We buy by open tender for a national crop-protection service, which lends machines to village cooperatives. Knapsack crews can't cover the fields in the few calm mornings of a season, so we need an electric multirotor drone that sprays crops.

1. Supply 5,000 a year.
2. Carry 70 kg of spray liquid, and be fillable from either side.
3. Weigh at most 60 kg with batteries and an empty tank, as two people lift it off the truck.
4. Give a full thrust of at least 1.5 times the take-off weight.
5. Run on two of the 48 V packs that our depots already charge. Each is 189 by 139 mm and 287 mm high without its handle, weighs 6.7 kg and holds 20 Ah. It gives 200 A, or 400 A at peak. Packs are changed by hand.
6. Hover for 5 minutes at full load on 80 per cent of the charge. If one pack drops out, every rotor must keep running for a landing.
7. Work from a pad 3.5 m square, and stand safely with a full tank on a slope of 20 degrees.
8. Fold without tools to fit a load bed of 1.7 by 1.3 m.
9. Spray up to 30 L/min, with droplet size set separately from flow.
10. Let the tank and its pumps come off the flying part without tools, for cleaning or another payload.
11. Withstand rain, dust, pesticide and daily hosing.
12. Follow satellite-guided routes, detect obstacles ahead and show the pilot a picture.

The maker shapes metal, plastic and rubber with its own tooling. It can't lay up or cut fibre laminate, and can't mould metal inserts into large hollow plastic pieces.

---

**What 70 kg of liquid asks of the rotors**

1. I budget 54 kg empty. Take-off mass is 54 + 70 = 124 kg, or 1,216 N. The thrust reserve asks for 1,825 N.

2. Four rotors of 1.54 m span 3.13 m, with 46 mm between the closest discs. Six in a ring within the 3.5 m square could be only about 1.16 m each. That gives 6.3 m² of disc against 7.5 m², about 8 per cent more hover power, and two more arms. The price of four is that the aircraft can't fly on after losing a rotor. The flight computer then stops the other three. It flies its routes at up to 5 m above the ground and 7 m/s, from where a fall lasts √(2 × 5 / 9.81) = 1.0 s and carries 7 m. It holds every route off marked roads and houses by an unsprayed strip of 20 m. I allow the other 13 m for the roll before the rotors stop, for wind and for sliding; that is to be tested. The crews' instructions keep people out of field and strip. The buyer has yet to say whether it accepts such a fall and the unsprayed strips.

3. Each rotor hovers at 304 N. I estimate 23 N m at 1,500 rpm, or 3.6 kW, and 85 A from the packs. Four draw 340 A, so 40 Ah × 0.8 / 340 A gives 5.6 minutes. Propellers of 1.2 m would need 1.54 / 1.2 = 1.28 times the power and last 4.4 minutes, which fails.

4. The motors drive directly, so no gears run in dust. At 62 rpm/V a motor gives 0.154 N m/A. Its 260 A limit, which it bears for 10 s, gives 40 N m, enough for about 560 N at 2,000 rpm.

**A flying frame that lets go of its tank**

5. The flight platform sits on a separate spray module. Four hexagonal bosses locate it and four toggle latches hold it. At full thrust a latch carries about 79 kg × 9.81 × 1.84 / 4 = 360 N, against its 2 kN rating. A single airframe would be lighter, but the tank couldn't come off without tools.

6. The packs stand in a well in the middle of the tank, so the liquid lies round them and its weight stays near the centre as it drains. A moulded tunnel drains the well through the rear wall.

7. Two die-cast crossbeams and two extruded side beams form the platform. A rotor bends the beam joint by 560 N × 0.622 m = 348 N m. Two 10 mm dowels, 46 mm apart, would take 7.6 kN each if alone. That presses the side beams' 4 mm webs at 190 MPa, below their yield of about 276; the dowels' tilt in the castings is still to be worked out. Their holes are reamed through both beams together.

8. Legs straight down from the frame would stand 125 mm from the centre line. With the centre of mass taken high, at 500 mm, they would tip at 14 degrees. Leaning the legs 26.5 degrees puts the feet 283 mm out, and the limit becomes 29 degrees.

**Arms that fold over the tank**

9. From fold pin to bumper the outer arm measures 656 mm, but its axis is only 588 mm above the floor. Folding downward would hit the ground, so the arms fold level: 137 degrees in front and 123 behind. The two arms of a side then lie parallel and clip to each other.

10. The tubes are 7075-T6, 50 mm across with a 1.5 mm wall, because the shop can't work laminate. At the root block's mouth the moment is 560 N × 0.832 m = 466 N m. Divided by 2,690 mm³, this gives 173 MPa, about a third of yield. Fatigue here and at the hinge needs its own sum before release.

11. At the fold the moment is 560 × 0.587 = 329 N m. The sleeve lies in a cradle, shut by a half-ring gate and a hooked lever. If the 10 mm pin had to take it all, its two bushes, 47.8 mm apart, would see 6.9 kN each. The ears, 68 mm apart, would react with 4.8 kN each. With 10.1 mm from mid-bush to mid-ear, that bends the hardened pin to about 500 MPa, roughly a third of its yield.

**Rotor heads**

12. Each blade pair teeters 8.5 degrees either way on a level pin, so unequal lift isn't passed to the shaft as bending. The stops keep a spread blade off its arm.

13. A 0.42 kg blade, with its mass centred about 0.34 m out, pulls 0.42 × 0.34 × 209.4² = 6.3 kN at 2,000 rpm. It turns on a 15.9 mm post of the lower of two forged clamps. The blades are bought.

**Flow and droplet size kept apart**

14. Nozzles on a boom would tie droplet size to pressure. Two spinning discs on stalks under the rear motors let pump speed set the flow and disc speed the droplets.

15. At 15 L/min and 5,300 rpm a 78 mm disc needs 0.25 kg/s × 21.6 m/s × 0.039 m = 0.21 N m. That is just over its motor's rating of 0.2, with 0.4 at peak, so a disc can run faster only at less flow: 16,000 rpm at 5 L/min. To free droplet size at full flow, each disc needs a motor rated for 0.25 × 65.3 × 0.039 = 0.64 N m at 16,000 rpm, about 1.1 kW. That need is missed. Such a motor's size and cooling, the wider stalk round it, its larger fuse and leads, the added mass and the flight time lost while spraying have still to be worked out, and the model has none of them. At full thrust or when a pack drops out, the flight computer stops discs and pumps, lest their 2 × 7 + 7 = 21 A trip the packs. With the larger motors the discs alone would draw 2 × 1,100 / 48 = 46 A.

16. Each pump's rubber impeller displaces about 5.7 cm³ a turn. That is 20 L/min at 3,500 rpm, and I expect 15 after slip. The tank is HDPE, the pump bodies polypropylene and the seals of pumps and tank floor FKM, for the pesticide.

**Power that survives a lost pack**

17. A pair of 16 mm² leads ties both battery sockets into one bus. One pack alone then sees 340 A: within its 400 A peak, but above its 200 A rating.

18. Supply leads, signal cables and hoses run inside the arm tubes. A loose turn in each tube gives the length that the fold takes. At the stalk fold, the cable's drip loop and the hose's bow do the same.

19. On the spray hub, supply, pump and float have different connectors, because the rubber plugs' keys alone wouldn't stop a wrong one.

20. The nose carries the flight computer and a bought module with radar, camera and lamp. Two posts hold the satellite antennas.

**Making 5,000 a year**

- Die casting in A380: crossbeams, hinges, motor bases and bells, heat sinks and leg sockets. They need draft, and only seats, bores, threads and joint faces are machined.
- Injection moulding: brackets, covers, hubs, pump bodies and caps. Filled nylon serves where stiffness counts.
- Sawn tube and extrusion: arms, side beams, legs and rails, with drilled holes.
- Turning: motor shafts, spacers and rotor rings.
- Forging and milling: blade clamps.
- Rotational moulding: the tank, with blind pockets into which 24 bought threaded plugs are spin-welded. Pieces screwed to the plugs have wide holes, as the tank shrinks freely.
- Bought: packs, blades, circuit boards, stators, magnets, small motors, bearings, latches, sensors, valves, hoses and plugs.

**Assembly and service**

1. Weld the rails and their sleeves. Add keepers, leg sockets and legs, then the tank.
2. Fit outlet, float, pumps, valves and spray hub, then braces, feet and caps. Leak-test.
3. Join and dowel the platform's beams. Fit ducts, battery sockets and bus bars.
4. Build each arm outward: root, hinge, controller, bracket, motor, rotor head and, at the rear, stalk.
5. Screw the arm leads to the bus bars. Close the sockets; add bay, handles, antennas and nose.
6. Lower the platform onto the module, screw the toggle latches to its side beams and shut them, then drop in the packs.

In service, the winged drain plug brings the filter out with it. Hose couplings and an in-line connector part the module from the platform.

**Check against the brief**

1. 5,000 a year: the tooled processes suit it, but capacity isn't shown; moulds and cycle times for 96 tanks a week have to be worked out.
2. 70 kg, filled from either side: met in layout, with a cap on each wing; tank volume, estimated at 75 L, to be tested.
3. Mass: 54 kg is a budget, against 60; the pieces' masses are to be added up and checked by weighing.
4. Thrust: 4 × 560 / 1,216 = 1.84 by estimate, in bursts of up to 10 s; to be tested.
5. Packs: two of 139 mm fit the 289 mm bay and drop in by hand; the buyer must confirm their contacts. Full thrust draws about 4 × 200 = 800 A, all that the packs give at peak. To leave a margin, the controllers' limit must come down: 1.5 times the weight needs only about 590 A.
6. Hover: 5.6 minutes by estimate; to be tested. Landing on one pack: every rotor stays fed; how long the pack holds 340 A is to be tested.
7. Pad: met, 3.13 m. Slope: tipping met, about 29 degrees; sliding, which needs friction of 0.36 at the feet, to be tested.
8. Folded size: met, about 1.5 by 1.1 m with the latches shut again. The rear blades stand outward and set the width.
9. Flow: to be tested, above all the disc motors' heat at 30 L/min. Separate droplet size: missed at full flow, where the motors' rating holds the discs to about 5,300 rpm; at 10 L/min they can reach 16,000.
10. Tool-free separation: met; four toggle latches, two hose couplings and one connector open by hand.
11. Weather, pesticide and hosing: to be tested. A little water stays on the well's floor, below the packs.
12. Guidance, obstacles and picture: equipment fitted; to be tested.

design.py (build123d, millimetres) builds the pieces and their assembly, and ends with product, the parts list, where each made piece names the folder of its shop programs. Part 1 of 5:

FILE: design.py
"""Crop-spraying quadcopter: a flight platform with four folding arms, latched onto a spray module."""
from functools import cache
from math import acos, asin, atan2, cos, degrees, hypot, radians, sin, sqrt, tan

from build123d import *


# Arms. Stations run along the arm from its origin; heights are above its axis.
ARM_X, ARM_Y, ARM_Z, ARM_ANGLE = 120, 226, 588, 40
TUBE_D, TUBE_WALL = 50, 1.5
TUBE_SEAT = TUBE_D + 0.1
ROOT_AT, ROOT_LENGTH, ROOT_SIDE, ROOT_BOLTS, ROOT_PIN = -10, 60, 62, 24.5, 30
HINGE_AT, ESC_AT, CLIP_AT, MOTOR_AT = 295, 702, 800, 882
HARNESS_BUSH_D = TUBE_D - 2 * TUBE_WALL + 1.4
HARNESS_BUSH_L, HARNESS_BORE, GROMMET, GRIP_SLIT = 8, 36, (26, 37, 15), 1
SLACK_L, SLACK_STEP, GRIP_AT, ROLLER = 144, 16, 555, (5.3, 8, 45)
BUFFER_AT, BUFFER_D, BUFFER_H, BUFFER_STEM = 628, 12, 8, 5
HARNESS = [(7, (-5, 9)), (7, (5, 9)), (4, (0, 16)), (13, (0, -10.5))]

# Fold hinge, from its station
FOLD, PIN_OFFSET, PIN_D = 137, 30, 10
FORK_END, FORK_FLOOR, FORK_THROAT, FORK_R, FORK_BOLT = 80, -26, -18, 35, -60
EAR_IN, EAR_SKIN, EAR_OUT, EAR_BOSS_D = 30, 37.2, 38, 22
SLEEVE_R, SLEEVE_END, SLEEVE_FLOOR, SLEEVE_BOLT, KNUCKLE_R, KNUCKLE_FACE = 29, 98, 14, 90, 11, 28.9
BOLT_FACE = 31
BUSH_D, BUSH_LENGTH, BUSH_FLANGE_D, BUSH_FLANGE = 12, 10, 18, 1  # ISO 3547 flanged bush
KNUCKLE_IN, KNUCKLE_WEB = KNUCKLE_FACE - BUSH_LENGTH - 0.4, 20.5
LATCH_AT, LUG_W, LATCH_W, LATCH_PIN_D = 68, 9, 18, 5
GATE_PIVOT, LEVER_PIVOT, CATCH = (0, -44), (-19, 42), (0, 44)
GATE_SWING, LEVER_SWING = 127, 129
GATE_GAP, GATE_PAD, GATE_SQUEEZE = 0.6, (16, 12, 3), 0.6  # the pad takes up the scatter of the latch

# Speed controller, from its station
ESC_L, ESC_W, ESC_RIM, ESC_PLATE, ESC_TOP = 140, 68, 56, 4, 75
ESC_BOLTS, ESC_SCREWS, ESC_SCREW_Z = (-60, 52), (-44, 26), 37
ESC_BOARD, ESC_BOARD_T = (128, 48), 2
ESC_BOARD_SCREWS = [(-13, -19), (-13, 19), (59.5, -9.5), (59.5, 20.2)]  # the board hangs face down; a driver passes between the phase bars
ESC_PAD, ESC_PAD_X, ESC_STANDOFF = (62, ESC_BOARD[1], 1), 23.2, 0.8  # the pad also insulates the bridges and the bars' legs from the sink
ESC_WAY_X, ESC_WAY_D = -36, 24  # cable way in the tube
ESC_PINS, ESC_PIN_D, ESC_SOCKET, ESC_PLUG, ESC_MATE = [(-6, 0), (6, 0)], 6, (25, 16, 3), (21, 12, 3), (28, 40)
ESC_SKIRT, POTTING_Z, ESC_RECESS, ESC_PARTS_H, LINK_CAN_D = 46, 47, 1.9, 2.3, 14
LINK_CANS = [*((x, y) for x in (-56, -41.3, -26.6) for y in (-16, 16)), (-56, 0), (-16, 0)]
LENS_X, LENS_L = -61, 17
PHASE_Y, PHASE_BAR_Z, PHASE_BAR_W, PHASE_LEGS, PHASE_LEG_W, PHASE_LEG_Y = (-15, 0, 15), 42, 12.5, (10, 36.5), 8, 6.5
TERMINAL_X, TERMINAL_END, TERMINAL_HALF, TERMINAL_FLOOR, TERMINAL_WALL = 77, 94, 24.7, 37, 2.2
TERMINAL_SCREWS = [(88, side * PHASE_Y[2] / 2) for side in (1, -1)]
LEAD_D, LUG_PALM, LUG_BARREL, LUG_CRIMP, BAR_T = 7, 2, 8, 9, 2  # 16 mm2 silicone lead, its ring lug and the copper bars
CLIP_REACH, CLIP_W, CLIP_PAD = 95.7, 14, 29
CLIP_MEETS = 118  # a rear arm meets the clips here and snaps home at 123, parallel to the front one

# Motor bracket, bumper and spray stalk, from the motor's station
BRACKET_L, BRACKET_TOP, BRACKET_BOTTOM, MOTOR_Z, FLANGE_T = 94, 46, -48, 76, 4.4
BRACKET_BOLTS, TAB_BOLTS = (-33, 33), (-12, 12)
MOTOR_SCREWS = [(x, y) for x in (-20, 20) for y in (-38, 38)]
LIMITER = (5.3, 7.6, FLANGE_T + 0.05, 11, 1)  # bore, shank, length, head and its height: it keeps the screw's preload off the nylon
TAB_HALF, STALK_Z, STALK_LEAN, STALK_FOLD, STOP_R, STOP_D = 9, -86, 10, 100, 24.5, 5
TAB_NECK, TAB_END, BRACKET_WALL, HOSE_WAY_X = 17, STALK_Z - 47, 3.5, 26
BUMPER_L, BUMPER_SCREWS = 22, [(-23.5, 33), (23.5, -33)]
CHEEK_IN, CHEEK_OUT, STALK_END = 9.5, 14, -270
STALK_SCREWS, STALK_SCREW_X = (-80, -196), 10
SPINNER_D, SPINNER_L, SPINNER_PCD, SPINNER_KEY = 44, 56, 35, 5  # atomiser motor
DISC_D, DISC_Z, FEED_Z = 78, -40, -9

# Motor, from its underside
MOTOR_D, STATOR_D, STATOR_BORE, STATOR_Z, STATOR_H = 154, 138, 100, 5, 27
SHAFT_D, MAIN_BEARING, BEARING_Z = 17, (17, 35, 10), (2, 22)  # 6003
RING_BORE, RING_Z, RING_H = 149, 1, 42
BEARING_SEAT = MAIN_BEARING[1] - 0.02  # N7, without play when the base is hot
RING_PIN_D, RING_PIN_L, RING_PIN_Z = 2.5, 6, 41
BELL_SEAT, BELL_TOP, HUB_TOP = 39, 46, 52
SPOKE_ENDS, SPOKE_W, SPOKE_H = (11, 72), 7, 5.5  # from the shaft's boss to the rim
COVER_D, COVER_PCD, LID_PCD, LID_TOP = 52, 44, 104, 51
YOKE_SCREWS = [(x, y) for x in (-13, 13) for y in (-13, 13)]

# Rotor head, from the teeter pin
TEETER_Z, TEETER = 100, 8.5  # the stops keep a spread blade clear of its arm
YOKE_L, YOKE_IN, YOKE_OUT, YOKE_BASE, YOKE_R = 40, 21, 29, 15.6, 14
TEETER_PIN_D, TEETER_SEAT, TEETER_BUSH = 8, 10, (8.5, 15, 1)  # ISO 3547 flanged bush
BLADE_PIVOT, BLADE_FOLD, BLADE_Z, ROOT_T, ROOT_R, POST_D = 60, 120, -15, 12, 18, 16
CLAMP_HALF, CLAMP_BOTTOM, CLAMP_FLOOR, CLAMP_SPLIT, CLAMP_TOP, CLAMP_WEB = 19, -29, -23, -5.8, 2, 28
WASHER_D, SLIDE_T, RUBBER_T = 35, 2, 1.5
# Blade sections: distance from the pivot, leading edge, chord, thickness, pitch angle.
# A rotor gives about 310 N for 23 N m at 1500 rpm, and 560 N for 40 N m at 2000.
BLADE = [(20, 17.4, 34.8, 11.4, 0), (34, 17.4, 34.8, 11.4, 0), (52, 17.8, 40, 11, 6), (80, 22, 66, 10.5, 16), (115, 28, 98, 10, 22), (160, 30, 105, 9.5, 23),
         (230, 30, 101, 8.5, 19.5), (330, 29, 92, 7.5, 16), (440, 27, 80, 6, 13.5), (550, 24, 67, 5, 11.5), (640, 20, 55, 4, 10.5),
         (685, 14, 44, 3.4, 10), (710, 6, 32, 3, 9.5)]

# Centre frame; heights are above the arms' axis
BEAM_X, BEAM_L, BEAM_HALF, BEAM_WEB, BEAM_FLANGE = 132, 384, 40, 4, 6
BEAM_SCREWS = [(y, z) for y in (158, 184) for z in (-23, 23)]
DOWEL_D, DOWEL_L, DOWELS = 10, 14, [(171, z) for z in (-23, 23)]  # alone they bear an arm's 348 N m, at 7.6 kN each
CROSS_FRONT, CROSS_WEB, CROSS_BACK = 245, 222, 150
TOGGLE_Y, CLINCH_D, TOGGLE_SCREWS = 118, 6.4, [(-15, 12), (0, 25), (15, 12)]
DUCT_X, DUCT_L, DUCT_W, DUCT_H, DUCT_SCREW_Y = 123, 170, 30, 20, 60
BATTERY, BATTERY_Y, BAY_FLOOR, BAY_WALL = (189, 139, 287), 71.5, -219.5, 2.5
BAY_SCREWS = [(a * 119, b * 70) for a in (1, -1) for b in (1, -1)]
SOCKET_Y, SOCKET_DEPTH, SOCKET_W, SOCKET_Z = 168, 37, 100, (-44, 21)
SOCKET_SCREWS, SOCKET_COVER_SCREWS, BAR_X, BAR_SCREW_Z = [(-41, 10), (41, 10)], [(-41, -35), (41, -35), (0, -2)], 22, 8
BAR_STUDS, SOCKET_COVER_DEPTH = [(0, -2 - 10.5 * k) for k in range(4)], 11.5
HORN_X, HORN_T, HORN_L, HORN_TOP = 39, 4.4, 12, 52  # they find the pack before the blades do, and take its side loads
HANDLE_X, HANDLE_W, HANDLE_SCREWS = 119, 27, (-181, 145)
HANDLE_TOP = [(-216, 0), (-208, 40), (50, 110), (150, 34), (163, 0)]
HANDLE_ARCH = [(-168, -1), (-160, 27, 8), (46, 83, 10), (118, 26, 8), (122, -1)]
MAST_X, MAST_Y, MAST_H, MAST_SCREWS, ANTENNA_H = 166, 181, 62, (119, 128.5), 72

# Nose, from the front crossbeam's face
DECK_Z, DECK_T, NOSE_Y = 24, 3, 68
NOSE_SCREWS = [(side * x, z) for side in (1, -1) for x, z in ((62, -18), (60, 14))]
SENSOR_SCREWS = [(x, y) for x in (-64, 64) for y in (142, 157)]
SENSOR_AXIS, SENSOR_D = (185, -31), 98
HOOD_WALL, HOOD_CLIPS = 2.2, [(-44, 14, -1), (44, 14, -1), (0, 140, 1)]  # x, y, the way the barb points
HOOD_EDGE = [(-60, 0), (-60, 74), (-30, 60), (35, 70), (42, 82), (88, 74), (125, 24.3), (165, 24.3), (165, 0)]
FC_W, FC_L, FC_SPLIT, FC_ROOF, FC_TOP = 72, 126, 10, 28, 40
FC_LUGS = [(x, y) for x in (-41, 41) for y in (-10, 39)]
FC_SCREWS = [(x, y) for x in (-28, 28) for y in (-40, 55)]
FC_SOCKETS, FC_SOCKET_Z, FC_COAX, FC_COAX_Z = [(x, -24) for x in (-20, 0, 20)], 31, [-27.5 + 11 * k for k in range(6)], 21
BOARD_T, GASKET_T, GASKET_GAP = 1.6, 1.5, 1.15
PLUG_SEAT, PLUG_NOSE = 14, 10  # every plug's flange stands this high over its board
FC_BOARD, FC_BOARD_Z, FC_SCREW_SEAT, HEADER_H = (64, 118), FC_SOCKET_Z - PLUG_SEAT - BOARD_T, 8, 8.5
FC_JACKS = [(FC_COAX[0], -52), (FC_COAX[-1], -52), (20, 47.5)]
PLUG_AF, PLUG_FLANGE, PLUG_SCREWS, HUB_BOARD_Z = 15, (19.6, 2), [(7.3, 7.3), (-7.3, -7.3)], 5.4
HUB_H = HUB_BOARD_Z + BOARD_T + PLUG_SEAT
# A plug enters only where the key stands on its own flat
POWER, SIGNAL, FEED, SENSOR, FLOAT, PUMP = "Plug", "Signal plug", "Feed plug", "Sensor plug", "Float plug", "Pump plug"
PLUG_KEYS, FC_PLUGS = {POWER: 0, SIGNAL: 90, FEED: 135, SENSOR: 270, FLOAT: 90, PUMP: 135}, [FEED, SENSOR, FEED]
# Hubs: size, sockets, lugs, lug holes, board screws, plugs
HOOD_HUB = ((72, 104), [(0, 38.5), (-23, 22.5), (23, 22.5), (-12, 2), (12, 2), (-23, -18), (0, -18), (23, -18), (-11, -38), (11, -38)],
            [(x, y) for x in (-30, 30) for y in (-57, 57)], 3.2, [(-24, 41), (24, 41), (-27, -42), (27, -42)], [POWER, FEED, FEED, *5 * [SIGNAL], POWER, POWER])
SPRAY_LID_SCREWS, SPRAY_HUB_PANEL, SPRAY_LID_FEET = [(x, y) for x in (-29.5, 29.5) for y in (-22, 22)], (-12, -22), 4.5
HUB_Z = 14

# Spray module; heights are above the floor
RAIL, RAIL_WALL, RAIL_X, RAIL_Y, RAIL_Z, CORNER_BOLT = 30, 1.5, 125, 210, 510, 42
FOOT_X, FOOT_Y, FOOT_D, FOOT_L, LEG_LEAN = 283, 368, 38, 136, 26.5
LEG_D, LEG_WALL, LEG_TOP, LEG_L, SOCKET_L = 30, 2, -16, 500, 78
TEE_AT, TEE_L, TEE_BRANCH, BRACE_D, BRACE_GAP = -324, 100, 62, 22, 22
SOCKET_BOLT, TEE_BOLTS, FOOT_BOLT, BRACE_BOLT = -62, (-36, 38), -447, 48
TANK_WALL, TANK_Y, TANK_HALF, TANK_FRONT, TANK_REAR = 3, -8, 490, 305, -225
TANK_TOP, TANK_STEP, TANK_SUMP, TANK_WIDEST = 494, 175, 112, 330
WING_TOP, KEEL_TOP, TANK_BLEND = 446, 464, 10
WING_UNDER = [(132, 191), (TANK_HALF, 298)]
NECK_X, NECK_D, NECK_Z, NECK_BORE, CAP_D, CAP_SKIRT = 356, 190, 470, 152, 215, 13
LUG_R, LUG_Z, LUG_ENDS, CAP_TURN, CAP_PLAY = NECK_D / 2 + 4.5, -9.5, (-17, 28), 35, 1.2  # bayonet, with room for the neck's free shrinkage
DRAIN_Y, DRAIN_D, DRAIN_BORE, DRAIN_SCREWS = 5, 53, 25, [(a * 24, b * 24) for a in (1, -1) for b in (1, -1)]
FLOAT_Y, FLOAT_STEM = 185, 330  # ahead of the battery well, it reads past the 70 L level
FLOAT_SCREWS = [(a * 20, b * 20) for a in (1, -1) for b in (1, -1)]  # they hold the tank's thin floor on the seal all round
OUTLET_SEAL, FLOAT_SEAL, DRAIN_SEAL = (38, 3.5), (28, 3.5), (36, 2)  # O-rings: bore and cord
TANK_BOLT_Y, INSERT_D, INSERT_L, INSERT_FLARE, INSERT_TAPER, INSERT_R = (45, 95), 19, 18, 3.5, 3, 3
INSERT_CLEAR, PUMP_MOUNT_D = 6.8, 7  # holes for M5 into the inserts, with room for the tank's free shrinkage
PUMP_X, PUMP_Y, PUMP_Z, PUMP_SHEET = 88, -145, 128, 2.5
PUMP_SCREWS = [(a * 23, b * 23) for a in (1, -1) for b in (1, -1)]
PUMP_MOUNTS = [(a * 60, b * 20) for a in (1, -1) for b in (1, -1)]
PUMP_BORE, PUMP_CAM, PUMP_FLOOR, PUMP_H, PORT_Y, PORT_Z, PORT_END = 40, 16.8, 9, 29, 11, 19, 46
VALVE_X, VALVE_Z, VALVE_D, VALVE_OUT, VALVE_SCREWS = 72, 375, 22, 20, (-36, 36)
SPRAY_HUB = ((54, 84), [(-12, 25), (12, 25), (-12, 2), (12, -22)], [(0, -50), (0, 50)], INSERT_CLEAR, [(-16, -31), (16, 3)], [POWER, PUMP, FLOAT, PUMP])
SPRAY_HUB_Z, KEEPER_SCREWS = 250, (-7, 7)
HOSE_D = 13

# Metric coarse threads: pitch and clearance hole
PITCH = {2: 0.4, 3: 0.5, 4: 0.7, 5: 0.8, 6: 1, 8: 1.25, 10: 1.5}
CLEAR = {2: 2.4, 3: 3.4, 4: 4.5, 5: 5.5, 6: 6.6, 8: 8.5}
FITTED = {5: 5.1, 6: 6.1}  # close holes: their bolts set each motor's axis upright
PLANES = {"x": (Plane.YZ, 1), "y": (Plane.XZ, -1), "z": (Plane.XY, 1)}
X, Y, Z = Vector(1, 0, 0), Vector(0, 1, 0), Vector(0, 0, 1)
BOTH = (1, -1)


# Sketches

def polar(r, angle, about=(0, 0)):
    return about[0] + r * cos(radians(angle)), about[1] + r * sin(radians(angle))


def circle_of(d, count, start=0):
    return [polar(d / 2, start + 360 * k / count) for k in range(count)]


def rect(w, h, r=0, at=((0, 0),), angle=0):
    with BuildSketch() as s:
        with Locations(*at):
            RectangleRounded(w, h, r, rotation=angle) if r else Rectangle(w, h, rotation=angle)
    return s.sketch


def span(u0, u1, v0, v1, r=0):
    return rect(abs(u1 - u0), abs(v1 - v0), r, [((u0 + u1) / 2, (v0 + v1) / 2)])


def disc(d, at=((0, 0),)):
    with BuildSketch() as s:
        with Locations(*at):
            Circle(d / 2)
    return s.sketch


def flats(across, sides, at=((0, 0),)):
    with BuildSketch() as s:
        with Locations(*at):
            RegularPolygon(across / 2, sides, major_radius=False, rotation=22.5 * (sides == 8))
    return s.sketch


def dee(d, flat):
    """A shaft's section with one flat, that far from its axis."""
    with BuildSketch() as s:
        Circle(d / 2)
        with Locations((flat + d / 2, 0)):
            Rectangle(d, d, mode=Mode.SUBTRACT)
    return s.sketch


def outline(*corners):
    """A closed outline; a corner's third number is its radius."""
    points = [c[:2] for c in corners]
    if sum(a[0] * b[1] - a[1] * b[0] for a, b in zip(points, points[1:] + points[:1])) < 0:
        points.reverse()
    with BuildSketch() as s:
        Polygon(*points, align=None)
        for u, v, r in (c for c in corners if len(c) == 3):
            fillet(s.vertices().sort_by_distance((u, v, 0))[0], r)
    return s.sketch


def mirrored(*half):
    """The corners of a symmetric outline from those of its right half."""
    return [*half, *((-c[0], *c[1:]) for c in reversed(half) if c[0])]


def u_notch(r, depth, angle):
    """A half round with flanks that open by 1 degree in the direction of angle."""
    with BuildSketch() as s:
        Circle(r)
        a = polar(r, 91)
        b = (depth, a[1] + (depth - a[0]) * tan(radians(1)))
        Polygon(a, (a[0], -a[1]), (b[0], -b[1]), b, align=None, rotation=angle)
    return s.sketch


# Features. A sketch along x is drawn in (y, z), along y in (x, z), along z in (x, y).

def pad(sketch, start, end, along="z", draft=0, mode=Mode.ADD):
    """Extrudes a sketch from start to end; with draft it narrows on the way."""
    plane, sign = PLANES[along]
    way = plane.z_dir * sign * (1 if end > start else -1)
    faces = [f if f.normal_at().dot(way) > 0 else -f for f in (plane.offset(sign * start) * sketch).faces()]
    return extrude(faces, abs(end - start), taper=draft, mode=mode)


def pocket(sketch, start, end, along="z", draft=0):
    return pad(sketch, start, end, along, draft, Mode.SUBTRACT)


def trim(sketch, start, end, along="z", draft=0):
    return pad(sketch, start, end, along, draft, Mode.INTERSECT)


def pad_both(sketch, width, along="z", draft=1):
    """Extrudes to both sides of the parting plane."""
    for side in BOTH:
        pad(sketch, 0, side * width / 2, along, draft)


def turn(*corners, about=Axis.Z, mode=Mode.ADD):
    """Revolves a profile of (radius, distance along the axis)."""
    across = Plane(about.position, z_dir=about.direction).x_dir
    plane = Plane(about.position, x_dir=across, z_dir=across.cross(about.direction))
    return revolve(plane * outline(*corners), about, mode=mode)


def shrink(part, wall):
    """Moves every face inward by wall."""
    if wall:
        add(Solid(part.solid().offset_3d([], -wall).shell()).fix(), mode=Mode.REPLACE)


def plain(at, along, d, depth):
    return {"at": tuple(at), "along": tuple(along), "d": d, "depth": depth}


def tapped(at, along, size, thread):
    return {**plain(at, along, size - PITCH[size], thread + 2 * PITCH[size] + 0.3 * size), "tap": size, "tap_depth": thread}


def reamed(at, along, d, depth):
    return {**plain(at, along, round(d - 0.2, 1), depth), "ream": d}


def drill(holes):
    """Drilled, reamed and tapped holes; depth is that of the drill's point."""
    for h in holes:
        r, depth = h.get("ream", h["d"]) / 2, h["depth"]
        mouth = [(h["tap"] / 2, -0.5), (h["tap"] / 2, h["tap_depth"]), (r, h["tap_depth"])] if "tap" in h else [(r, -0.5)]
        turn((0, -0.5), *mouth, (r, depth - 0.6 * r), (0, depth), about=Axis(h["at"], h["along"]), mode=Mode.SUBTRACT)


def cross_hole(x, size=5, half=BOLT_FACE):
    return plain((x, half, 0), -Y, CLEAR[size], 2 * half + 3)


def fitted_hole(x, half=BOLT_FACE):
    return cross_hole(x, 5, half) | {"d": FITTED[5]}


# Arm

INNER_TUBE_L = HINGE_AT + FORK_FLOOR - ROOT_AT
OUTER_TUBE_AT = HINGE_AT + SLEEVE_FLOOR
OUTER_TUBE_L = MOTOR_AT + BRACKET_L / 2 - 1 - OUTER_TUBE_AT
INNER_TUBE_HOLES = [fitted_hole(x, TUBE_D / 2) for x in (ROOT_PIN, HINGE_AT + FORK_BOLT - ROOT_AT)]
OUTER_TUBE_HOLES = [
    *(fitted_hole(u - OUTER_TUBE_AT, TUBE_D / 2) for u in (HINGE_AT + SLEEVE_BOLT, *(MOTOR_AT + x for x in BRACKET_BOLTS))),
    *(cross_hole(ESC_AT + x - OUTER_TUBE_AT, 5, TUBE_D / 2) for x in ESC_BOLTS),
    plain((BUFFER_AT - OUTER_TUBE_AT, 0, -TUBE_D / 2), Z, BUFFER_STEM, 6),
    *(cross_hole(MOTOR_AT + x - OUTER_TUBE_AT, 4, TUBE_D / 2) for x in TAB_BOLTS),
    plain((ESC_AT + ESC_WAY_X - OUTER_TUBE_AT, 0, TUBE_D / 2), -Z, ESC_WAY_D, 16),
    plain((MOTOR_AT + HOSE_WAY_X - OUTER_TUBE_AT, 0, -TUBE_D / 2), Z, ESC_WAY_D, 16),
    plain((CLIP_AT - OUTER_TUBE_AT, 0, TUBE_D / 2), -Z, 3.3, 6)]
ROOT_PORTS = [(a * ROOT_BOLTS, b * ROOT_BOLTS) for a in BOTH for b in BOTH]
ROOT_VOIDS = [(a * u, b * v) for a in BOTH for b in BOTH for u, v in ((26, 15.5), (15.5, 26))]
ROOT_FITTED = ROOT_PORTS[::3]
ROOT_HOLES = [fitted_hole(ROOT_PIN), *(plain((0, *at), X, FITTED[6], ROOT_LENGTH + 3) for at in ROOT_FITTED)]


def make_inner_tube():
    with BuildPart() as p:
        pad(disc(TUBE_D), 0, INNER_TUBE_L, "x")
        pocket(disc(TUBE_D - 2 * TUBE_WALL), 0, INNER_TUBE_L, "x")
        drill(INNER_TUBE_HOLES)
    return p.part


def make_outer_tube():
    with BuildPart() as p:
        pad(disc(TUBE_D), 0, OUTER_TUBE_L, "x")
        pocket(disc(TUBE_D - 2 * TUBE_WALL), 0, OUTER_TUBE_L, "x")
        drill(OUTER_TUBE_HOLES)
    return p.part


def make_harness_bush():  # leads and hose slide through it at the fold
    with BuildPart() as p:
        pad(disc(HARNESS_BUSH_D), 0, HARNESS_BUSH_L, "x")
        pocket(disc(HARNESS_BORE), 0, HARNESS_BUSH_L, "x")
    return p.part


GRIP_SLITS = [(at, polar(TUBE_D / 2, degrees(atan2(at[1], at[0])))) for _, at in HARNESS]


def make_harness_grip():  # slit to go round the finished leads; it takes the pull at each end of the slack
    with BuildPart() as p:
        pad(disc(HARNESS_BUSH_D), 0, HARNESS_BUSH_L, "x")
        for d, at in HARNESS:
            pocket(disc(d, [at]), 0, HARNESS_BUSH_L, "x")
        for (u0, v0), (u1, v1) in GRIP_SLITS:
            pocket(rect(hypot(u1 - u0, v1 - v0), GRIP_SLIT, 0, [((u0 + u1) / 2, (v0 + v1) / 2)], degrees(atan2(v0, u0))), 0, HARNESS_BUSH_L, "x")
    return p.part


def make_arm_buffer():
    r, stem = BUFFER_D / 2, BUFFER_STEM / 2 + 0.2
    with BuildPart() as p:
        turn((0, BUFFER_H), (r - 1, BUFFER_H, 2), (r, 0), (stem, 0), (stem, -3), (stem - 1, -4), (0, -4))
    return p.part


def make_root_grommet():  # lines the crossbeam's cable way
    w, h, length = GROMMET
    with BuildPart() as p:
        pad(disc(HARNESS_BUSH_D), 0, 5, "x")
        pad(rect(w, h, 8), 0, -length, "x")
        pocket(rect(w - 3, h - 3, 6.5), -length, 5, "x")
    return p.part


def root_section():
    with BuildSketch() as s:
        RectangleRounded(ROOT_SIDE, ROOT_SIDE, 6.5)
        Circle(TUBE_SEAT / 2 - 0.3, mode=Mode.SUBTRACT)
        with Locations(*ROOT_PORTS[1:3]):
            Circle(3.4, mode=Mode.SUBTRACT)
        with Locations(*ROOT_VOIDS, *ROOT_FITTED):
            Circle(2.75, mode=Mode.SUBTRACT)
    return s.sketch


def make_arm_root():
    with BuildPart() as p:
        pad(root_section(), 0, ROOT_LENGTH, "x")
        r = TUBE_SEAT / 2
        turn((0, 0), (r, 0), (r, ROOT_LENGTH - 0.5), (r + 0.5, ROOT_LENGTH), (0, ROOT_LENGTH), about=Axis.X, mode=Mode.SUBTRACT)
        drill(ROOT_HOLES)
    return p.part


FORK_HOLES = [fitted_hole(FORK_BOLT), *(reamed((LATCH_AT + LUG_W / 2, *at), -X, LATCH_PIN_D - 0.02, LUG_W + 4) for at in (GATE_PIVOT, CATCH))]
FORK_GAP, FORK_GAP_FLOOR, SPOT_D = (FORK_THROAT + 0.5, 60, -EAR_IN, EAR_IN, 6.5), -18, 19
HINGE_PIN = [(0, -PIN_OFFSET)]


def tube_seat(mouth, floor):
    r, way = TUBE_SEAT / 2, 1 if floor > mouth else -1
    turn((0, mouth), (r + 0.5, mouth), (r, mouth + way * 0.5), (r, floor), (0, floor), about=Axis.X, mode=Mode.SUBTRACT)


def pin_core(d, start, end):
    with BuildPart() as p:
        pad(disc(d - 0.8, HINGE_PIN), start, end, draft=2)
    return p.part


def fork_cradle():
    with BuildPart() as p:
        pad(u_notch(SLEEVE_R + 0.15, 50, 180), FORK_THROAT - 1, 90, "x")
        trim(outline((FORK_THROAT - 0.2, -55), (95, -55), (95, 45), (FORK_THROAT + 1, 45)), -50, 50)
    return p.part


def hinge_fork_casting():
    with BuildPart() as p:
        turn((0, -FORK_END), (SLEEVE_R - 0.5, -FORK_END), (SLEEVE_R - 0.5, -36), (SLEEVE_R + 1, -24), (FORK_R - 1, -20.5), (FORK_R - 1, FORK_END), (0, FORK_END), about=Axis.X)
        pocket(outline((FORK_THROAT - 2, 0), (FORK_THROAT - 2, -50), (90, -50), (90, 40), (FORK_END - 1.2, 40), (FORK_END - 0.2, 0)), -50, 50)
        with BuildPart():  # ears
            pad(span(-23, 50, -EAR_SKIN, EAR_SKIN, 8), 0, -45, "y", 1)
            trim(outline((-30, 0), (-30, -FORK_R), (-15, -FORK_R), (-8, -42.5, 8), (10, -42.5, 12), (44, 0)), -50, 50)
        pad(rect(LATCH_W, 6, 1, [(LATCH_AT, 0)]), 32, 39, "y", 1)  # ledge for the safety catch
        for side in BOTH:
            pad(disc(13, [(FORK_BOLT, 0)]), side * 20, side * BOLT_FACE, "y", 3)
            pad(disc(EAR_BOSS_D, HINGE_PIN), side * (EAR_SKIN - 1.2), side * (EAR_OUT + 0.4), draft=5)
            add(pin_core(PIN_D, side * (EAR_OUT + 1), side * (EAR_IN - 1)), mode=Mode.SUBTRACT)
            for way in BOTH:
                with BuildPart():  # lugs for the gate and the catch pin
                    pad(disc(13, [(0, side * CATCH[1])]), LATCH_AT - 8, LATCH_AT + 8, "x")
                    pad(outline((0, side * 31), (0, side * 50.5), (8, side * 50.39, 1), (12, side * 30)), LATCH_AT - 8, LATCH_AT + 8, "x")
                    trim(rect(LUG_W, 120, 0, [(LATCH_AT, 0)]), 0, way * 20, "y", 1)
        add(fork_cradle(), mode=Mode.SUBTRACT)
        turn((0, -FORK_END), (24.8, -FORK_END), (24.2, FORK_FLOOR - 0.4), (23.7, FORK_FLOOR - 0.4), (23.4, FORK_THROAT + 2), (0, FORK_THROAT + 2), about=Axis.X, mode=Mode.SUBTRACT)
    return p.part


def make_hinge_fork():
    with BuildPart() as p:
        add(hinge_fork_casting())
        tube_seat(-FORK_END, FORK_FLOOR)
        pocket(span(*FORK_GAP), -50, FORK_GAP_FLOOR, "y")
        for side in BOTH:
            pocket(disc(SPOT_D, HINGE_PIN), side * EAR_OUT, side * 45)
        pocket(disc(PIN_D, HINGE_PIN), -45, 45)
        drill(FORK_HOLES)
    return p.part


def sleeve_core():
    with BuildPart() as p:
        turn((0, SLEEVE_END), (24.75, SLEEVE_END), (23.7, -3), (0, -3), about=Axis.X)
    return p.part


def hinge_sleeve_casting():
    with BuildPart() as p:
        turn((0, -3), (SLEEVE_R, -3), (SLEEVE_R, FORK_END + 1), (30, FORK_END + 3), (30, SLEEVE_END), (0, SLEEVE_END), about=Axis.X)
        pocket(outline((-2, 0), (-1.2, 40), (-9, 40), (-9, -40), (-1.2, -40)), -40, 40)
        for side in BOTH:
            pad(disc(13, [(SLEEVE_BOLT, 0)]), side * 20, side * BOLT_FACE, "y", 3)
            with BuildPart():  # knuckle; its flank meets the fork when the arm is folded
                for reach, inside in ((60, KNUCKLE_WEB), (KNUCKLE_R, KNUCKLE_IN)):
                    pad(span(-30, reach, side * inside, side * (SLEEVE_R - 0.05)), 0, -45, "y", 0.6)
                trim(outline((-KNUCKLE_R - 0.6, 0), (-KNUCKLE_R + 0.2, -42.8, 10.9), (22, -37.8, 6), (46, -14), (47, 0)), -40, 40)
            pocket(span(-7, 38, -20, -12, 3), side * (KNUCKLE_FACE + 1), side * (KNUCKLE_FACE - 2.2), draft=5)  # evens out the wall
            pad(disc(BUSH_FLANGE_D + 0.6, HINGE_PIN), side * (KNUCKLE_FACE - 1), side * (KNUCKLE_FACE + 0.4), draft=5)
            add(pin_core(BUSH_D, side * (KNUCKLE_FACE + 1), side * (KNUCKLE_IN + 2.5)), mode=Mode.SUBTRACT)
        add(sleeve_core(), mode=Mode.SUBTRACT)
    return p.part


def make_hinge_sleeve():
    with BuildPart() as p:
        add(hinge_sleeve_casting())
        tube_seat(SLEEVE_END, SLEEVE_FLOOR)
        for side in BOTH:
            pocket(disc(SPOT_D, HINGE_PIN), side * KNUCKLE_FACE, side * 45)
        pocket(disc(BUSH_D, HINGE_PIN), -45, 45)
        drill([fitted_hole(SLEEVE_BOLT)])
    return p.part


def shoulder_pin(d, grip, thread, tail):
    """A ground pin with a domed head that bears at z = 0. Its shank is as long as the fork is wide, so the nut seats on its shoulder."""
    r = d / 2 - 0.015
    with BuildPart() as p:
        turn((0, 4), (r + 1, 4), (r + 3, 2), (r + 3, 0), (r, 0), (r, 0.2 - grip), (r - 0.2, -grip), (thread / 2, -grip), (thread / 2, -grip - tail), (0, -grip - tail))
        pocket(flats(d / 2, 6), 1, 4)
    return p.part


HINGE_PIN_SIZES, TEETER_PIN_SIZES = (PIN_D, 2 * EAR_OUT, 8, 14), (TEETER_PIN_D, 2 * YOKE_OUT, 6, 12)


def make_hinge_pin():
    return shoulder_pin(*HINGE_PIN_SIZES)


GATE_CORE, GATE_PAD_Y, GATE_BACK = [(-8.5, -33.7)], SLEEVE_R + GATE_PAD[2] - GATE_SQUEEZE, 38
GATE_HOLES = [reamed((LATCH_W / 2, *GATE_PIVOT), -X, LATCH_PIN_D + 0.05, LATCH_W + 4), reamed((LUG_W / 2, *LEVER_PIVOT), -X, LATCH_PIN_D - 0.02, LUG_W + 4)]


def gate_slot():
    """Room for the fork's lug; its floor stops the open gate."""
    floor = polar(6.9, 150, GATE_PIVOT)
    with BuildPart() as p:
        pad(rect(LUG_W + 0.8, 60), -56, -28, draft=0.6)
        trim(outline(polar(20, 60, floor), polar(-20, 60, floor), (25, -58), (25, -23)), -10, 10, "x")
    return p.part


def latch_gate_casting():
    with BuildPart() as p:
        with BuildSketch(mode=Mode.PRIVATE) as bow:
            Circle(FORK_R)
            add(span(-1, 40, -40, 40), mode=Mode.SUBTRACT)
            add(outline((-22, -25), (-3, -50.5, 6), (6.5, -50.5, 6), (6.5, -37.5, 6), (-3, -37.5), (-3, -30)))
            add(outline((-26, -22), (-GATE_BACK, -9, 12), (-GATE_BACK, 9, 12), (-26, 22)))
            Circle(SLEEVE_R + GATE_GAP, mode=Mode.SUBTRACT)
            add(rect(2 * GATE_PAD_Y, GATE_PAD[1] + 2.4, 1), mode=Mode.SUBTRACT)
        pad_both(bow.sketch, LATCH_W, "x")
        pad_both(outline((-29.5, 15), (-25, 48.3, 6), (-12.7, 48.3, 6), (-11, 31)), LUG_W, "x")
        add(gate_slot(), mode=Mode.SUBTRACT)
        for side in BOTH:
            pocket(disc(5, GATE_CORE), side * LATCH_W / 2, side * 1.5, "x", 3)
    return p.part


def make_latch_gate():
    with BuildPart() as p:
        add(latch_gate_casting())
        drill(GATE_HOLES)
    return p.part


def make_gate_pad():
    with BuildPart() as p:
        pad(rect(*GATE_PAD[:2], 2), 0, GATE_PAD[2])
    return p.part


LEVER_HOLES = [plain((LATCH_W / 2, *LEVER_PIVOT), -X, LATCH_PIN_D + 0.1, LATCH_W + 4)]


def lever_gap():
    with BuildPart() as p:
        pad(span(-LUG_W / 2 - 0.5, LUG_W / 2 + 0.5, -40, 36), 25, 55, draft=0.6)
        trim(outline((-35, 20), (-35, 60), (-19, 60), (-18.5, 51.2), (10, 51.2), (29, 38), (30, 20)), -10, 10, "x")
        pad(rect(5, 16, 2, [(0, -5)]), 50, 56, draft=0.6)  # window in its back
    return p.part


def latch_lever_moulding():
    reach = hypot(CATCH[0] - LEVER_PIVOT[0], CATCH[1] - LEVER_PIVOT[1])
    with BuildPart() as p:
        pad_both(outline((-26, 36, 5), (-26, 54.7, 6), (12, 54.7, 15), (42, 34, 20), (64, 14, 1.5), (61, 11, 1.5), (40, 30.4), (29, 38), (20, 31, 3), (8, 36)), LATCH_W, "x", 0.6)
        pad_both(outline((42, 31), (42, -12), (40.6, -12), (36.9, -4.4), (36.9, -3.1), (40.2, -3.1), (40.2, 32)), LATCH_W - 6, "x", 0.6)  # safety catch
        hook = disc(2 * reach + LATCH_PIN_D + 0.2, [LEVER_PIVOT]) - disc(2 * reach - LATCH_PIN_D - 0.6, [LEVER_PIVOT])
        hook += outline((0, CATCH[1] - 2), (2.7, CATCH[1] - 2), (5.2, 35), (0, 35))  # lead-in, which draws the gate onto its pad
        for side in BOTH:
            pocket(hook & span(-8, 8, 30, CATCH[1] + LATCH_PIN_D / 2 + 0.1), side * LATCH_W / 2, 0, "x", 0.6)
            pocket(disc(4, [(17, 42)]), side * LATCH_W / 2, 0, "x", 0.6)
        add(lever_gap(), mode=Mode.SUBTRACT)
    return p.part


def make_latch_lever():
    with BuildPart() as p:
        add(latch_lever_moulding())
        drill(LEVER_HOLES)
    return p.part


ESC_FACE, PHASE_Z = ESC_RIM - ESC_STANDOFF - ESC_BOARD_T, PHASE_BAR_Z + BAR_T + LUG_BARREL / 2
SINK_BOSSES, SINK_LUGS = [(x, -y) for x, y in ESC_BOARD_SCREWS], [(x, side * 27.95) for x in ESC_SCREWS for side in BOTH]
ESC_PIN_HOLES, ESC_PIN_HOLE = [(ESC_WAY_X + x, y) for x, y in ESC_PINS], ESC_PIN_D + 0.2
PHASE_SLOTS, PHASE_SLOT = [(x, y + PHASE_LEG_Y) for y in PHASE_Y for x in PHASE_LEGS], (PHASE_LEG_W + 1.6, BAR_T + 0.3)
PHASE_LEG_H, PHASE_BEND_R = ESC_RIM - ESC_STANDOFF - 0.3 - PHASE_BAR_Z, 2
PHASE_BAR = [(PHASE_LEGS[0] - PHASE_LEG_W / 2, -2), (64, -2), (68, -PHASE_BAR_W / 2), (TERMINAL_X + 6.5, -PHASE_BAR_W / 2, 2), (TERMINAL_X + 6.5, PHASE_BAR_W / 2, 2),
             (PHASE_LEGS[0] - PHASE_LEG_W / 2, PHASE_BAR_W / 2, 2)]
SADDLE_HOLES = [*(cross_hole(x) for x in ESC_BOLTS), *(plain((x, side * 33.2, ESC_SCREW_Z), -side * Y, CLEAR[4], 5) for x in ESC_SCREWS for side in BOTH),
                *(plain((*at, ESC_RIM), -Z, 2.3, 10) for at in TERMINAL_SCREWS)]


def saddle_room():
    with BuildPart() as p:
        pad(rect(ESC_L - 5, ESC_W - 5, 3), ESC_RIM, 18.5, draft=1)
        pad(rect(ESC_L - 8, TUBE_D + 2, 1), 18.5, 8, draft=1)
    return p.part


def terminal_room():
    """Three bays for the motor's lugs, open to the top; the phase bars lie on the sill between them and the saddle."""
    half, end = TERMINAL_HALF - TERMINAL_WALL, TERMINAL_END - TERMINAL_WALL
    with BuildPart() as p:
        pad(span(ESC_L / 2, end, -half, half, 1), ESC_RIM, TERMINAL_FLOOR, draft=1)
        pad(span(ESC_L / 2 - 5, end, -half, half, 1), ESC_RIM, PHASE_BAR_Z, draft=1)
        for y in PHASE_Y:
            pad(u_notch(LEAD_D / 2, ESC_RIM - PHASE_Z, 90).moved(Location((y, PHASE_Z))), end - 2, TERMINAL_END + 4, "x")
        for _, y in TERMINAL_SCREWS:  # isolators
            pocket(span(ESC_L / 2 - 1, end + 1, y - 0.95, y + 0.95), TERMINAL_FLOOR, ESC_RIM, draft=0.6)
        pocket(disc(6.4, TERMINAL_SCREWS), TERMINAL_FLOOR, ESC_RIM, draft=0.6)
    return p.part


def esc_saddle_moulding():
    with BuildPart() as p:
        pad(rect(ESC_L, ESC_W, 5), ESC_RIM, 16, draft=1)
        pad(rect(ESC_L - 2, TUBE_D + 7, 3), 16, -22, draft=0.6)
        pad(span(ESC_L / 2 - 10, TERMINAL_END, -TERMINAL_HALF, TERMINAL_HALF, 3), ESC_RIM, TERMINAL_FLOOR - TERMINAL_WALL, draft=1)
        add([saddle_room(), terminal_room()], mode=Mode.SUBTRACT)
        for side in BOTH:
            pad(disc(12, [(x, 0) for x in ESC_BOLTS]), side * 27, side * BOLT_FACE, "y", 5)
            pocket(outline((side * 28.5, 16), (side * 35, 16.5), (side * 35, 15)), -ESC_L, ESC_L, "x")
            pocket(rect(90, 24, 8, [(-4, -2)]), side * 27.4, side * 30, "y")
            pocket(disc(9, [(x, ESC_SCREW_Z) for x in ESC_SCREWS]), side * 33.2, side * 35, "y")
            for x, length in ((-57, 10), (-9, 30), (48, 14)):
                pocket(rect(length, 4, 1.5, [(x, ESC_SCREW_Z)]), side * 32.7, side * 35, "y")
        pocket(u_notch(TUBE_D / 2 + 0.02, 30, -90), -ESC_L, ESC_L, "x")
    return p.part


def make_esc_saddle():
    with BuildPart() as p:
        add(esc_saddle_moulding())
        drill(SADDLE_HOLES)
    return p.part


SINK_HOLES = [*(tapped((x, side * 31.1, ESC_SCREW_Z), -side * Y, 4, 8.5) for x in ESC_SCREWS for side in BOTH),
              *(tapped((*at, ESC_RIM - ESC_STANDOFF), Z, 3, 7.5) for at in SINK_BOSSES)]


def sink_well():
    with BuildPart() as p:
        pad(rect(ESC_L - 9.6, ESC_W - 9.6, 1.5), ESC_SKIRT, ESC_RIM, draft=1.5)
    return p.part


def esc_sink_casting():
    top = ESC_RIM + ESC_PLATE
    with BuildPart() as p:
        pad(rect(ESC_L, ESC_W, 5), ESC_RIM, top, draft=2)
        pad(rect(ESC_L - 6, ESC_W - 6, 3), ESC_RIM, ESC_SKIRT, draft=1.5)  # holds the potting
        add(sink_well(), mode=Mode.SUBTRACT)
        pocket(span(-64.4, -8, -ESC_BOARD[1] / 2, ESC_BOARD[1] / 2, 1), ESC_RIM, ESC_RIM + ESC_RECESS, draft=3)
        pad(span(-51, -18, -32, 32, 4), top, ESC_TOP - 1, draft=3)
        pocket(span(-48, -21, -22, 22, 3), ESC_RIM, ESC_TOP - 3.5, draft=3)
        pocket(rect(3, 5.5, 1, [(-46 + 5.75 * k, side * 27) for k in range(5) for side in BOTH]), ESC_TOP - 1, top + 2, draft=2)
        pad(rect(2.3, ESC_W - 4, 0, [(-11 + 6.9 * k, 0) for k in range(12)]), top, ESC_TOP, draft=1.5)
        pad(disc(7, SINK_BOSSES), top, top + 7, draft=2)
        pad(disc(7, SINK_BOSSES), ESC_RIM + ESC_RECESS, ESC_RIM - ESC_STANDOFF)
        pad(rect(10, 7, 1, SINK_LUGS), ESC_RIM, ESC_SCREW_Z - 5, draft=1)
        pocket(rect(6, 40, 2, [(LENS_X, 0)]), top, ESC_RIM, draft=3)
    return p.part


def make_esc_sink():
    with BuildPart() as p:
        add(esc_sink_casting())
        drill(SINK_HOLES)
    return p.part


def make_esc_lens():
    with BuildPart() as p:
        pad(rect(LENS_L, ESC_W - 3, 5), 0, 14, draft=3)
        fillet(p.edges().group_by(Axis.Z)[-1], 3)
        pocket(rect(LENS_L - 5, ESC_W - 8, 2.5), 0, 11.5, draft=3)
    return p.part


def bare_board(size, holes, thickness=BOARD_T):
    with BuildPart() as p:
        pad(rect(*size, 2), 0, thickness)
        pocket(disc(3.2, holes), 0, thickness)
    return p.part


def make_esc_board():
    with BuildPart() as p:
        add(bare_board(ESC_BOARD, ESC_BOARD_SCREWS, ESC_BOARD_T))
        pocket(disc(ESC_PIN_HOLE, ESC_PIN_HOLES), 0, ESC_BOARD_T)
        with BuildSketch(), Locations(*PHASE_SLOTS):
            SlotOverall(*PHASE_SLOT)
        extrude(amount=ESC_BOARD_T, mode=Mode.SUBTRACT)
    return p.part

def make_phase_bar():  # its legs are soldered through the board
    outer, inner = -PHASE_LEG_Y - BAR_T / 2, BAR_T / 2 - PHASE_LEG_Y
    with BuildPart() as p:
        pad(outline(*PHASE_BAR), 0, BAR_T)
        for x in PHASE_LEGS:
            pad(outline((0, 0), (outer, 0, PHASE_BEND_R + BAR_T), (outer, PHASE_LEG_H), (inner, PHASE_LEG_H), (inner, BAR_T, PHASE_BEND_R), (0, BAR_T)),
                x - PHASE_LEG_W / 2, x + PHASE_LEG_W / 2, "x")
        pocket(disc(CLINCH_D, [(TERMINAL_X, 0)]), 0, BAR_T)
    return p.part


def make_ring_lug():
    barrel = [(0, LUG_BARREL / 2)]
    with BuildPart() as p:
        pad(span(-5, LUG_CRIMP, -5, 5, 3), 0, LUG_PALM)
        pad(disc(LUG_BARREL, barrel), 6.5, 14.5, "x")
        pocket(disc(LEAD_D, barrel), LUG_CRIMP, 14.5, "x")
        pocket(disc(5.3), 0, LUG_PALM)
    return p.part


def make_esc_socket():
    with BuildPart() as p:
        pad(rect(*ESC_SOCKET), ESC_MATE[0], ESC_FACE)
        pad(disc(ESC_PIN_D, ESC_PINS), ESC_FACE, ESC_RIM)
        pocket(rect(*ESC_PLUG), *ESC_MATE)
    return p.part


def make_arm_plug():  # stands in the tube's cable way; the controller is lowered onto it
    w, l, r = ESC_PLUG
    with BuildPart() as p:
        pad(disc(ESC_WAY_D + 0.6), 5, TUBE_D / 2)
        pad(disc(ESC_WAY_D + 6), TUBE_D / 2, TUBE_D / 2 + 2)
        pad(rect(w + 0.4, l + 0.4, r), TUBE_D / 2, ESC_MATE[1])
        chamfer(p.edges().group_by(Axis.Z)[-1], 1.2)
    return p.part


def make_potting():  # covers the board and its parts; the link capacitors stand through it
    with BuildPart() as p:
        add(sink_well())
        pocket(rect(ESC_L, ESC_W), ESC_SKIRT, POTTING_Z)
        pocket(rect(*ESC_BOARD, 2), ESC_FACE - ESC_PARTS_H, ESC_RIM)
        pocket(disc(LINK_CAN_D, LINK_CANS), ESC_SKIRT, ESC_RIM)
        pocket(rect(10, 7, 1, SINK_LUGS) + rect(*ESC_SOCKET, [(ESC_WAY_X, 0)]) + rect(PHASE_LEG_W, BAR_T, 0, [(x, -y) for x, y in PHASE_SLOTS]), ESC_SKIRT, ESC_RIM)
    return p.part


def make_thermal_pad():
    with BuildPart() as p:
        pad(rect(*ESC_PAD[:2], 3), 0, ESC_PAD[2])
    return p.part


def terminal_cover_room():
    with BuildPart() as p:
        pad(span(ESC_L / 2 - 10, TERMINAL_END + 0.3, -TERMINAL_HALF - 0.3, TERMINAL_HALF + 0.3, 3.3), -3, 0, draft=2)
    return p.part


def make_terminal_cover():
    """It laps over the bays, which are packed with silicone grease, and its tongues close their notches on the leads."""
    with BuildPart() as p:
        pad(outline((ESC_L / 2 + 0.1, -TERMINAL_HALF - 2), (TERMINAL_END + 2, -TERMINAL_HALF - 2, 5), (TERMINAL_END + 2, TERMINAL_HALF + 2, 5), (ESC_L / 2 + 0.1, TERMINAL_HALF + 2)), -3, 2, draft=2)
        add(terminal_cover_room(), mode=Mode.SUBTRACT)
        pad(rect(3.4, LEAD_D - 0.2, 0, [(TERMINAL_END - 0.5, y) for y in PHASE_Y]), 0, -3)
        pad(rect(2, LEAD_D - 0.2, 0, [(TERMINAL_END - 1.2, y) for y in PHASE_Y]), -3, -5.6, draft=2)
        pocket(disc(LEAD_D, [(y, PHASE_Z - ESC_RIM) for y in PHASE_Y]), TERMINAL_X, TERMINAL_END + 2, "x")
        pocket(disc(3.2, TERMINAL_SCREWS), 0, 2)
    return p.part


CLIP_HOLES = [plain((0, 0, CLIP_PAD), -Z, CLEAR[4], 8)]


def arm_clip_moulding():
    with BuildPart() as p:
        with BuildSketch(mode=Mode.PRIVATE) as side:
            add(disc(TUBE_D + 7, [(0, 0), (CLIP_REACH, 0)]))
            add(span(-5, 5, 20, CLIP_PAD))
            add(span(CLIP_REACH + 8, CLIP_REACH + 40, -40, 40), mode=Mode.SUBTRACT)
            for way in BOTH:
                add(span(0, CLIP_REACH, way * 11.5, way * 14.9))
                add(outline(*((CLIP_REACH + y, way * z) for y, z in ((4, 27.2), (7, 22), (24, 27), (23, 30.2)))))  # lips
            add(disc(TUBE_SEAT, [(0, 0), (CLIP_REACH, 0)]), mode=Mode.SUBTRACT)
        face = side.sketch.face()
        for way in BOTH:
            pad(Face(face.outer_wire()), 0, way * CLIP_W / 2, "x", 0.6)
            for window in face.inner_wires():
                pocket(Face(window), way * CLIP_W / 2, 0, "x", 0.6)
    return p.part


def make_arm_clip():
    with BuildPart() as p:
        add(arm_clip_moulding())
        drill(CLIP_HOLES)
    return p.part


STOP_PIN = polar(STOP_R, STALK_LEAN - STALK_FOLD / 2 - 90, (0, STALK_Z))
BRACKET_HOLES = [*(plain((x, y, MOTOR_Z), -Z, LIMITER[1] - 0.1, 9) for x, y in MOTOR_SCREWS if y > 0),
                 *(plain((side * (BRACKET_L / 2 - 0.2), abs(y), z), -side * X, 2.3, 12) for y, z in BUMPER_SCREWS for side in BOTH)]


def bracket_rooms():
    with BuildPart() as p:
        for side in BOTH:
            pad(span(side * 1.5, side * (BRACKET_L / 2 - BRACKET_WALL), BRACKET_BOTTOM + BRACKET_WALL, BRACKET_TOP - BRACKET_WALL, 2.5), 0, BOLT_FACE - 3.2, "y", 0.6)
            pad(span(side * 29.5, side * 43.4, BRACKET_BOTTOM - 2, -35), 0, HOSE_D / 2 + 0.5, "y", 0.6)  # way out for the hose
        pad(span(-TAB_NECK - 0.15, TAB_NECK + 0.15, BRACKET_BOTTOM - 2, -20), 0, TAB_HALF, "y", 0.6)
        pad(span(-26.5, 26.5, BRACKET_TOP, MOTOR_Z - FLANGE_T, 2.5), 0, BOLT_FACE - 4, "y", 0.6)
    return p.part


def motor_bracket_moulding():
    """One of two like halves."""
    with BuildPart() as p:
        pad(span(-BRACKET_L / 2, BRACKET_L / 2, BRACKET_BOTTOM, BRACKET_TOP, 6), 0, BOLT_FACE, "y", 0.6)
        fillet(p.edges().group_by(Axis.Y)[-1], 2.5)
        pad(span(-30, 30, BRACKET_TOP - 6, MOTOR_Z - 1, 2), 0, BOLT_FACE - 0.5, "y", 0.6)
        with BuildPart():  # motor flange
            pad(span(-33, 33, MOTOR_Z - FLANGE_T - 0.4, MOTOR_Z + 2), 0, 46, "y", 0.6)
            trim(outline(*mirrored((32, 0), (30, 45, 7))), 0, MOTOR_Z)
        for x in (-9, 9):
            with BuildPart():  # gussets
                pad(span(x - 1.8, x + 1.8, 40, MOTOR_Z - 1), 29, 45, "y", 0.6)
                trim(outline((29, 46), (44, MOTOR_Z - 4), (44, MOTOR_Z), (29, MOTOR_Z)), -20, 20, "x")
        add(bracket_rooms(), mode=Mode.SUBTRACT)
        pad(disc(10, [(x, 0) for x in BRACKET_BOLTS + TAB_BOLTS]), BOLT_FACE - 3, 22, "y", 1)
        pad(rect(8, 5.6, 1, [(side * 40.5, z) for _, z in BUMPER_SCREWS for side in BOTH]), BOLT_FACE - 3, 20, "y", 1)
        pocket(disc(TUBE_D), -BRACKET_L, BRACKET_L, "x")
        pocket(disc(COVER_D + 0.4), MOTOR_Z, MOTOR_Z - FLANGE_T - 1, draft=1)
        for x, d in zip(BRACKET_BOLTS, (FITTED[5], CLEAR[5])):
            pocket(disc(d + 0.2, [(x, 0)]), BOLT_FACE, 20, "y", 0.6)
        pocket(disc(CLEAR[4] + 0.2, [(x, 0) for x in TAB_BOLTS]), BOLT_FACE, 20, "y", 1)
    return p.part


def make_motor_bracket():
    with BuildPart() as p:
        add(motor_bracket_moulding())
        drill(BRACKET_HOLES)
    return p.part


def make_stalk_bracket():
    """Its head is shut in between the halves of a rear motor's bracket."""
    pivot, ledge = [(0, STALK_Z)], BRACKET_BOTTOM + BRACKET_WALL + 0.1
    with BuildPart() as p:
        pad_both(outline(*mirrored((14, -TUBE_D / 2 - 0.1), (24, -36), (24, ledge), (TAB_NECK, ledge), (TAB_NECK, BRACKET_BOTTOM - 0.1), (27, BRACKET_BOTTOM - 0.1),
                                   (29, STALK_Z - 15, 12), (14, TAB_END, 8))), 2 * TAB_HALF, "y", 0.75)
        for side in BOTH:
            pocket(outline(*mirrored((12.5, -28.3), (20.8, -37.3), (20.8, ledge + 3.2), (TAB_NECK - 3.5, ledge + 3.2), (TAB_NECK - 3.5, BRACKET_BOTTOM - 3.4), (23.7, BRACKET_BOTTOM - 3.4),
                                     (25.7, STALK_Z - 14, 10), (12, TAB_END + 3.3, 5))), side * TAB_HALF, side * 2, "y", 1)
            pad(rect(3.4, 45, 0, [(way * 5, STALK_Z + 37) for way in BOTH]), 0, side * (TAB_HALF - 0.8), "y", 0.75)  # ribs through the neck
            pad(disc(WASHER_D + 0.4, pivot), 0, side * (TAB_HALF - 0.8), "y", 1)
            pocket(disc(WASHER_D - 8, pivot), side * TAB_HALF, side * 2, "y", 1)
            pad(disc(POST_D + 0.1, pivot), 0, side * TAB_HALF, "y", 0.6)
            pad(disc(11, [STOP_PIN]), 0, side * (TAB_HALF - 0.8), "y", 1)
            pocket(disc(6.35, pivot), side * TAB_HALF, 0, "y", 0.6)
        pocket(disc(STOP_D - 0.03, [STOP_PIN]), -TAB_HALF, TAB_HALF, "y")
    return p.part


def bumper_room():
    with BuildPart() as p:
        pad(rect(35, 84, 5), 0, BUMPER_L - 2.5, "x", 2)
        pad(rect(51, 50, 5), 0, BUMPER_L - 10.5, "x", 2)
        pad(span(-13, 13, -50, -30, 2), 0, BUMPER_L - 5, "x", 2)  # way out for hose and cable
    return p.part


def make_bumper():
    with BuildPart() as p:
        for w, h, length in ((40, 89, BUMPER_L), (56, 55, BUMPER_L - 8)):
            with BuildPart() as hump:
                pad(rect(w, h, 7.5), 0, length, "x", 2)
                fillet(hump.edges().group_by(Axis.X)[-1], 4)
        pad(rect(58, 80, 6), 0, 3, "x")
        pocket(rect(24, 66, 4), BUMPER_L - 0.6, BUMPER_L, "x")
        add(bumper_room(), mode=Mode.SUBTRACT)
        pocket(disc(3.2, BUMPER_SCREWS), 0, 3, "x")
    return p.part


# Motor

BASE_TOP, BASE_FLANGE_D, BEARING_TOP = 35, 105, BEARING_Z[1] + MAIN_BEARING[2]
SEAT_D, HUB_D, HUB_BORE, SPIGOT_D, PILOT_D = STATOR_BORE - 0.08, 49.4, 18, RING_BORE - 0.08, 22
BASE_HOLES = [*(tapped((*at, 0), Z, 5, 12) for at in MOTOR_SCREWS), *(tapped((*at, 0), Z, 3, 7) for at in circle_of(COVER_PCD, 4))]
RING_PINS = [plain((*polar(MOTOR_D / 2, angle), RING_PIN_Z), (*polar(-1, angle), 0), RING_PIN_D, RING_PIN_L + 2) for angle in (22.5, 142.5, 262.5)]
RING_HOLES = [hole | {"at": (*hole["at"][:2], RING_PIN_Z - RING_Z)} for hole in RING_PINS]
BELL_HOLES = [*(tapped((*at, HUB_TOP), -Z, 5, 15) for at in YOKE_SCREWS), *(tapped((*at, BELL_TOP), -Z, 3, 7) for at in circle_of(LID_PCD, 4, 45)), *RING_PINS]
STOCK = 0.4  # left on castings for machining


def motor_base_casting():
    r = STATOR_BORE / 2
    with BuildPart() as p:
        turn((r - 2.8, -STOCK), (BASE_FLANGE_D / 2, -STOCK), (BASE_FLANGE_D / 2 - 0.1, STATOR_Z + STOCK), (r + 0.8, STATOR_Z + STOCK), (r + 0.3, 32), (r - 2.1, 32))
        turn((0, -STOCK), (21.3, -STOCK), (20.5, BASE_TOP), (0, BASE_TOP))
        for x, y in MOTOR_SCREWS:
            pad(rect(30, 3.6, 0, [polar(34, degrees(atan2(y, x)))], degrees(atan2(y, x))), -STOCK, 28, draft=1)
            pad(rect(11.5, 9.6, 3, [polar(44, degrees(atan2(y, x)))], degrees(atan2(y, x))), -STOCK, 16.5, draft=1.5)
        pocket(disc(3.8, MOTOR_SCREWS), -STOCK, 11, draft=2)
        pad(disc(7, circle_of(COVER_PCD, 4)), -STOCK, 11, draft=2)
        turn((0, -STOCK), (17.2, -STOCK), (16.7, BEARING_TOP - STOCK), (15.3, BEARING_TOP - STOCK), (15.2, BASE_TOP), (0, BASE_TOP), mode=Mode.SUBTRACT)
    return p.part


def make_motor_base():
    bore = BEARING_SEAT / 2
    with BuildPart() as p:
        add(motor_base_casting())
        turn((0, -1), (60, -1), (60, 0), (bore + 0.5, 0), (bore, 0.5), (bore, BEARING_TOP), (0, BEARING_TOP), mode=Mode.SUBTRACT)
        turn((60, 0), (BASE_FLANGE_D / 2 - 0.5, 0), (BASE_FLANGE_D / 2 - 0.5, STATOR_Z), (SEAT_D / 2, STATOR_Z), (SEAT_D / 2, 31.5), (SEAT_D / 2 - 1, 32.5), (60, 32.5), mode=Mode.SUBTRACT)
        drill(BASE_HOLES)
    return p.part


def ring(bore, outside, length):
    with BuildPart() as p:
        pad(disc(outside), 0, length)
        pocket(disc(bore), 0, length)
    return p.part


SPACER = (31, 34.9, BEARING_Z[1] - BEARING_Z[0] - MAIN_BEARING[2])
INNER_SPACER = (SHAFT_D + 0.1, 21, SPACER[2] - 0.04)


def make_bearing_spacer():
    return ring(*SPACER)


def make_inner_spacer():  # backs the upper inner ring as the shaft is pressed in; being shorter, it takes up the pair's end play
    return ring(*INNER_SPACER)
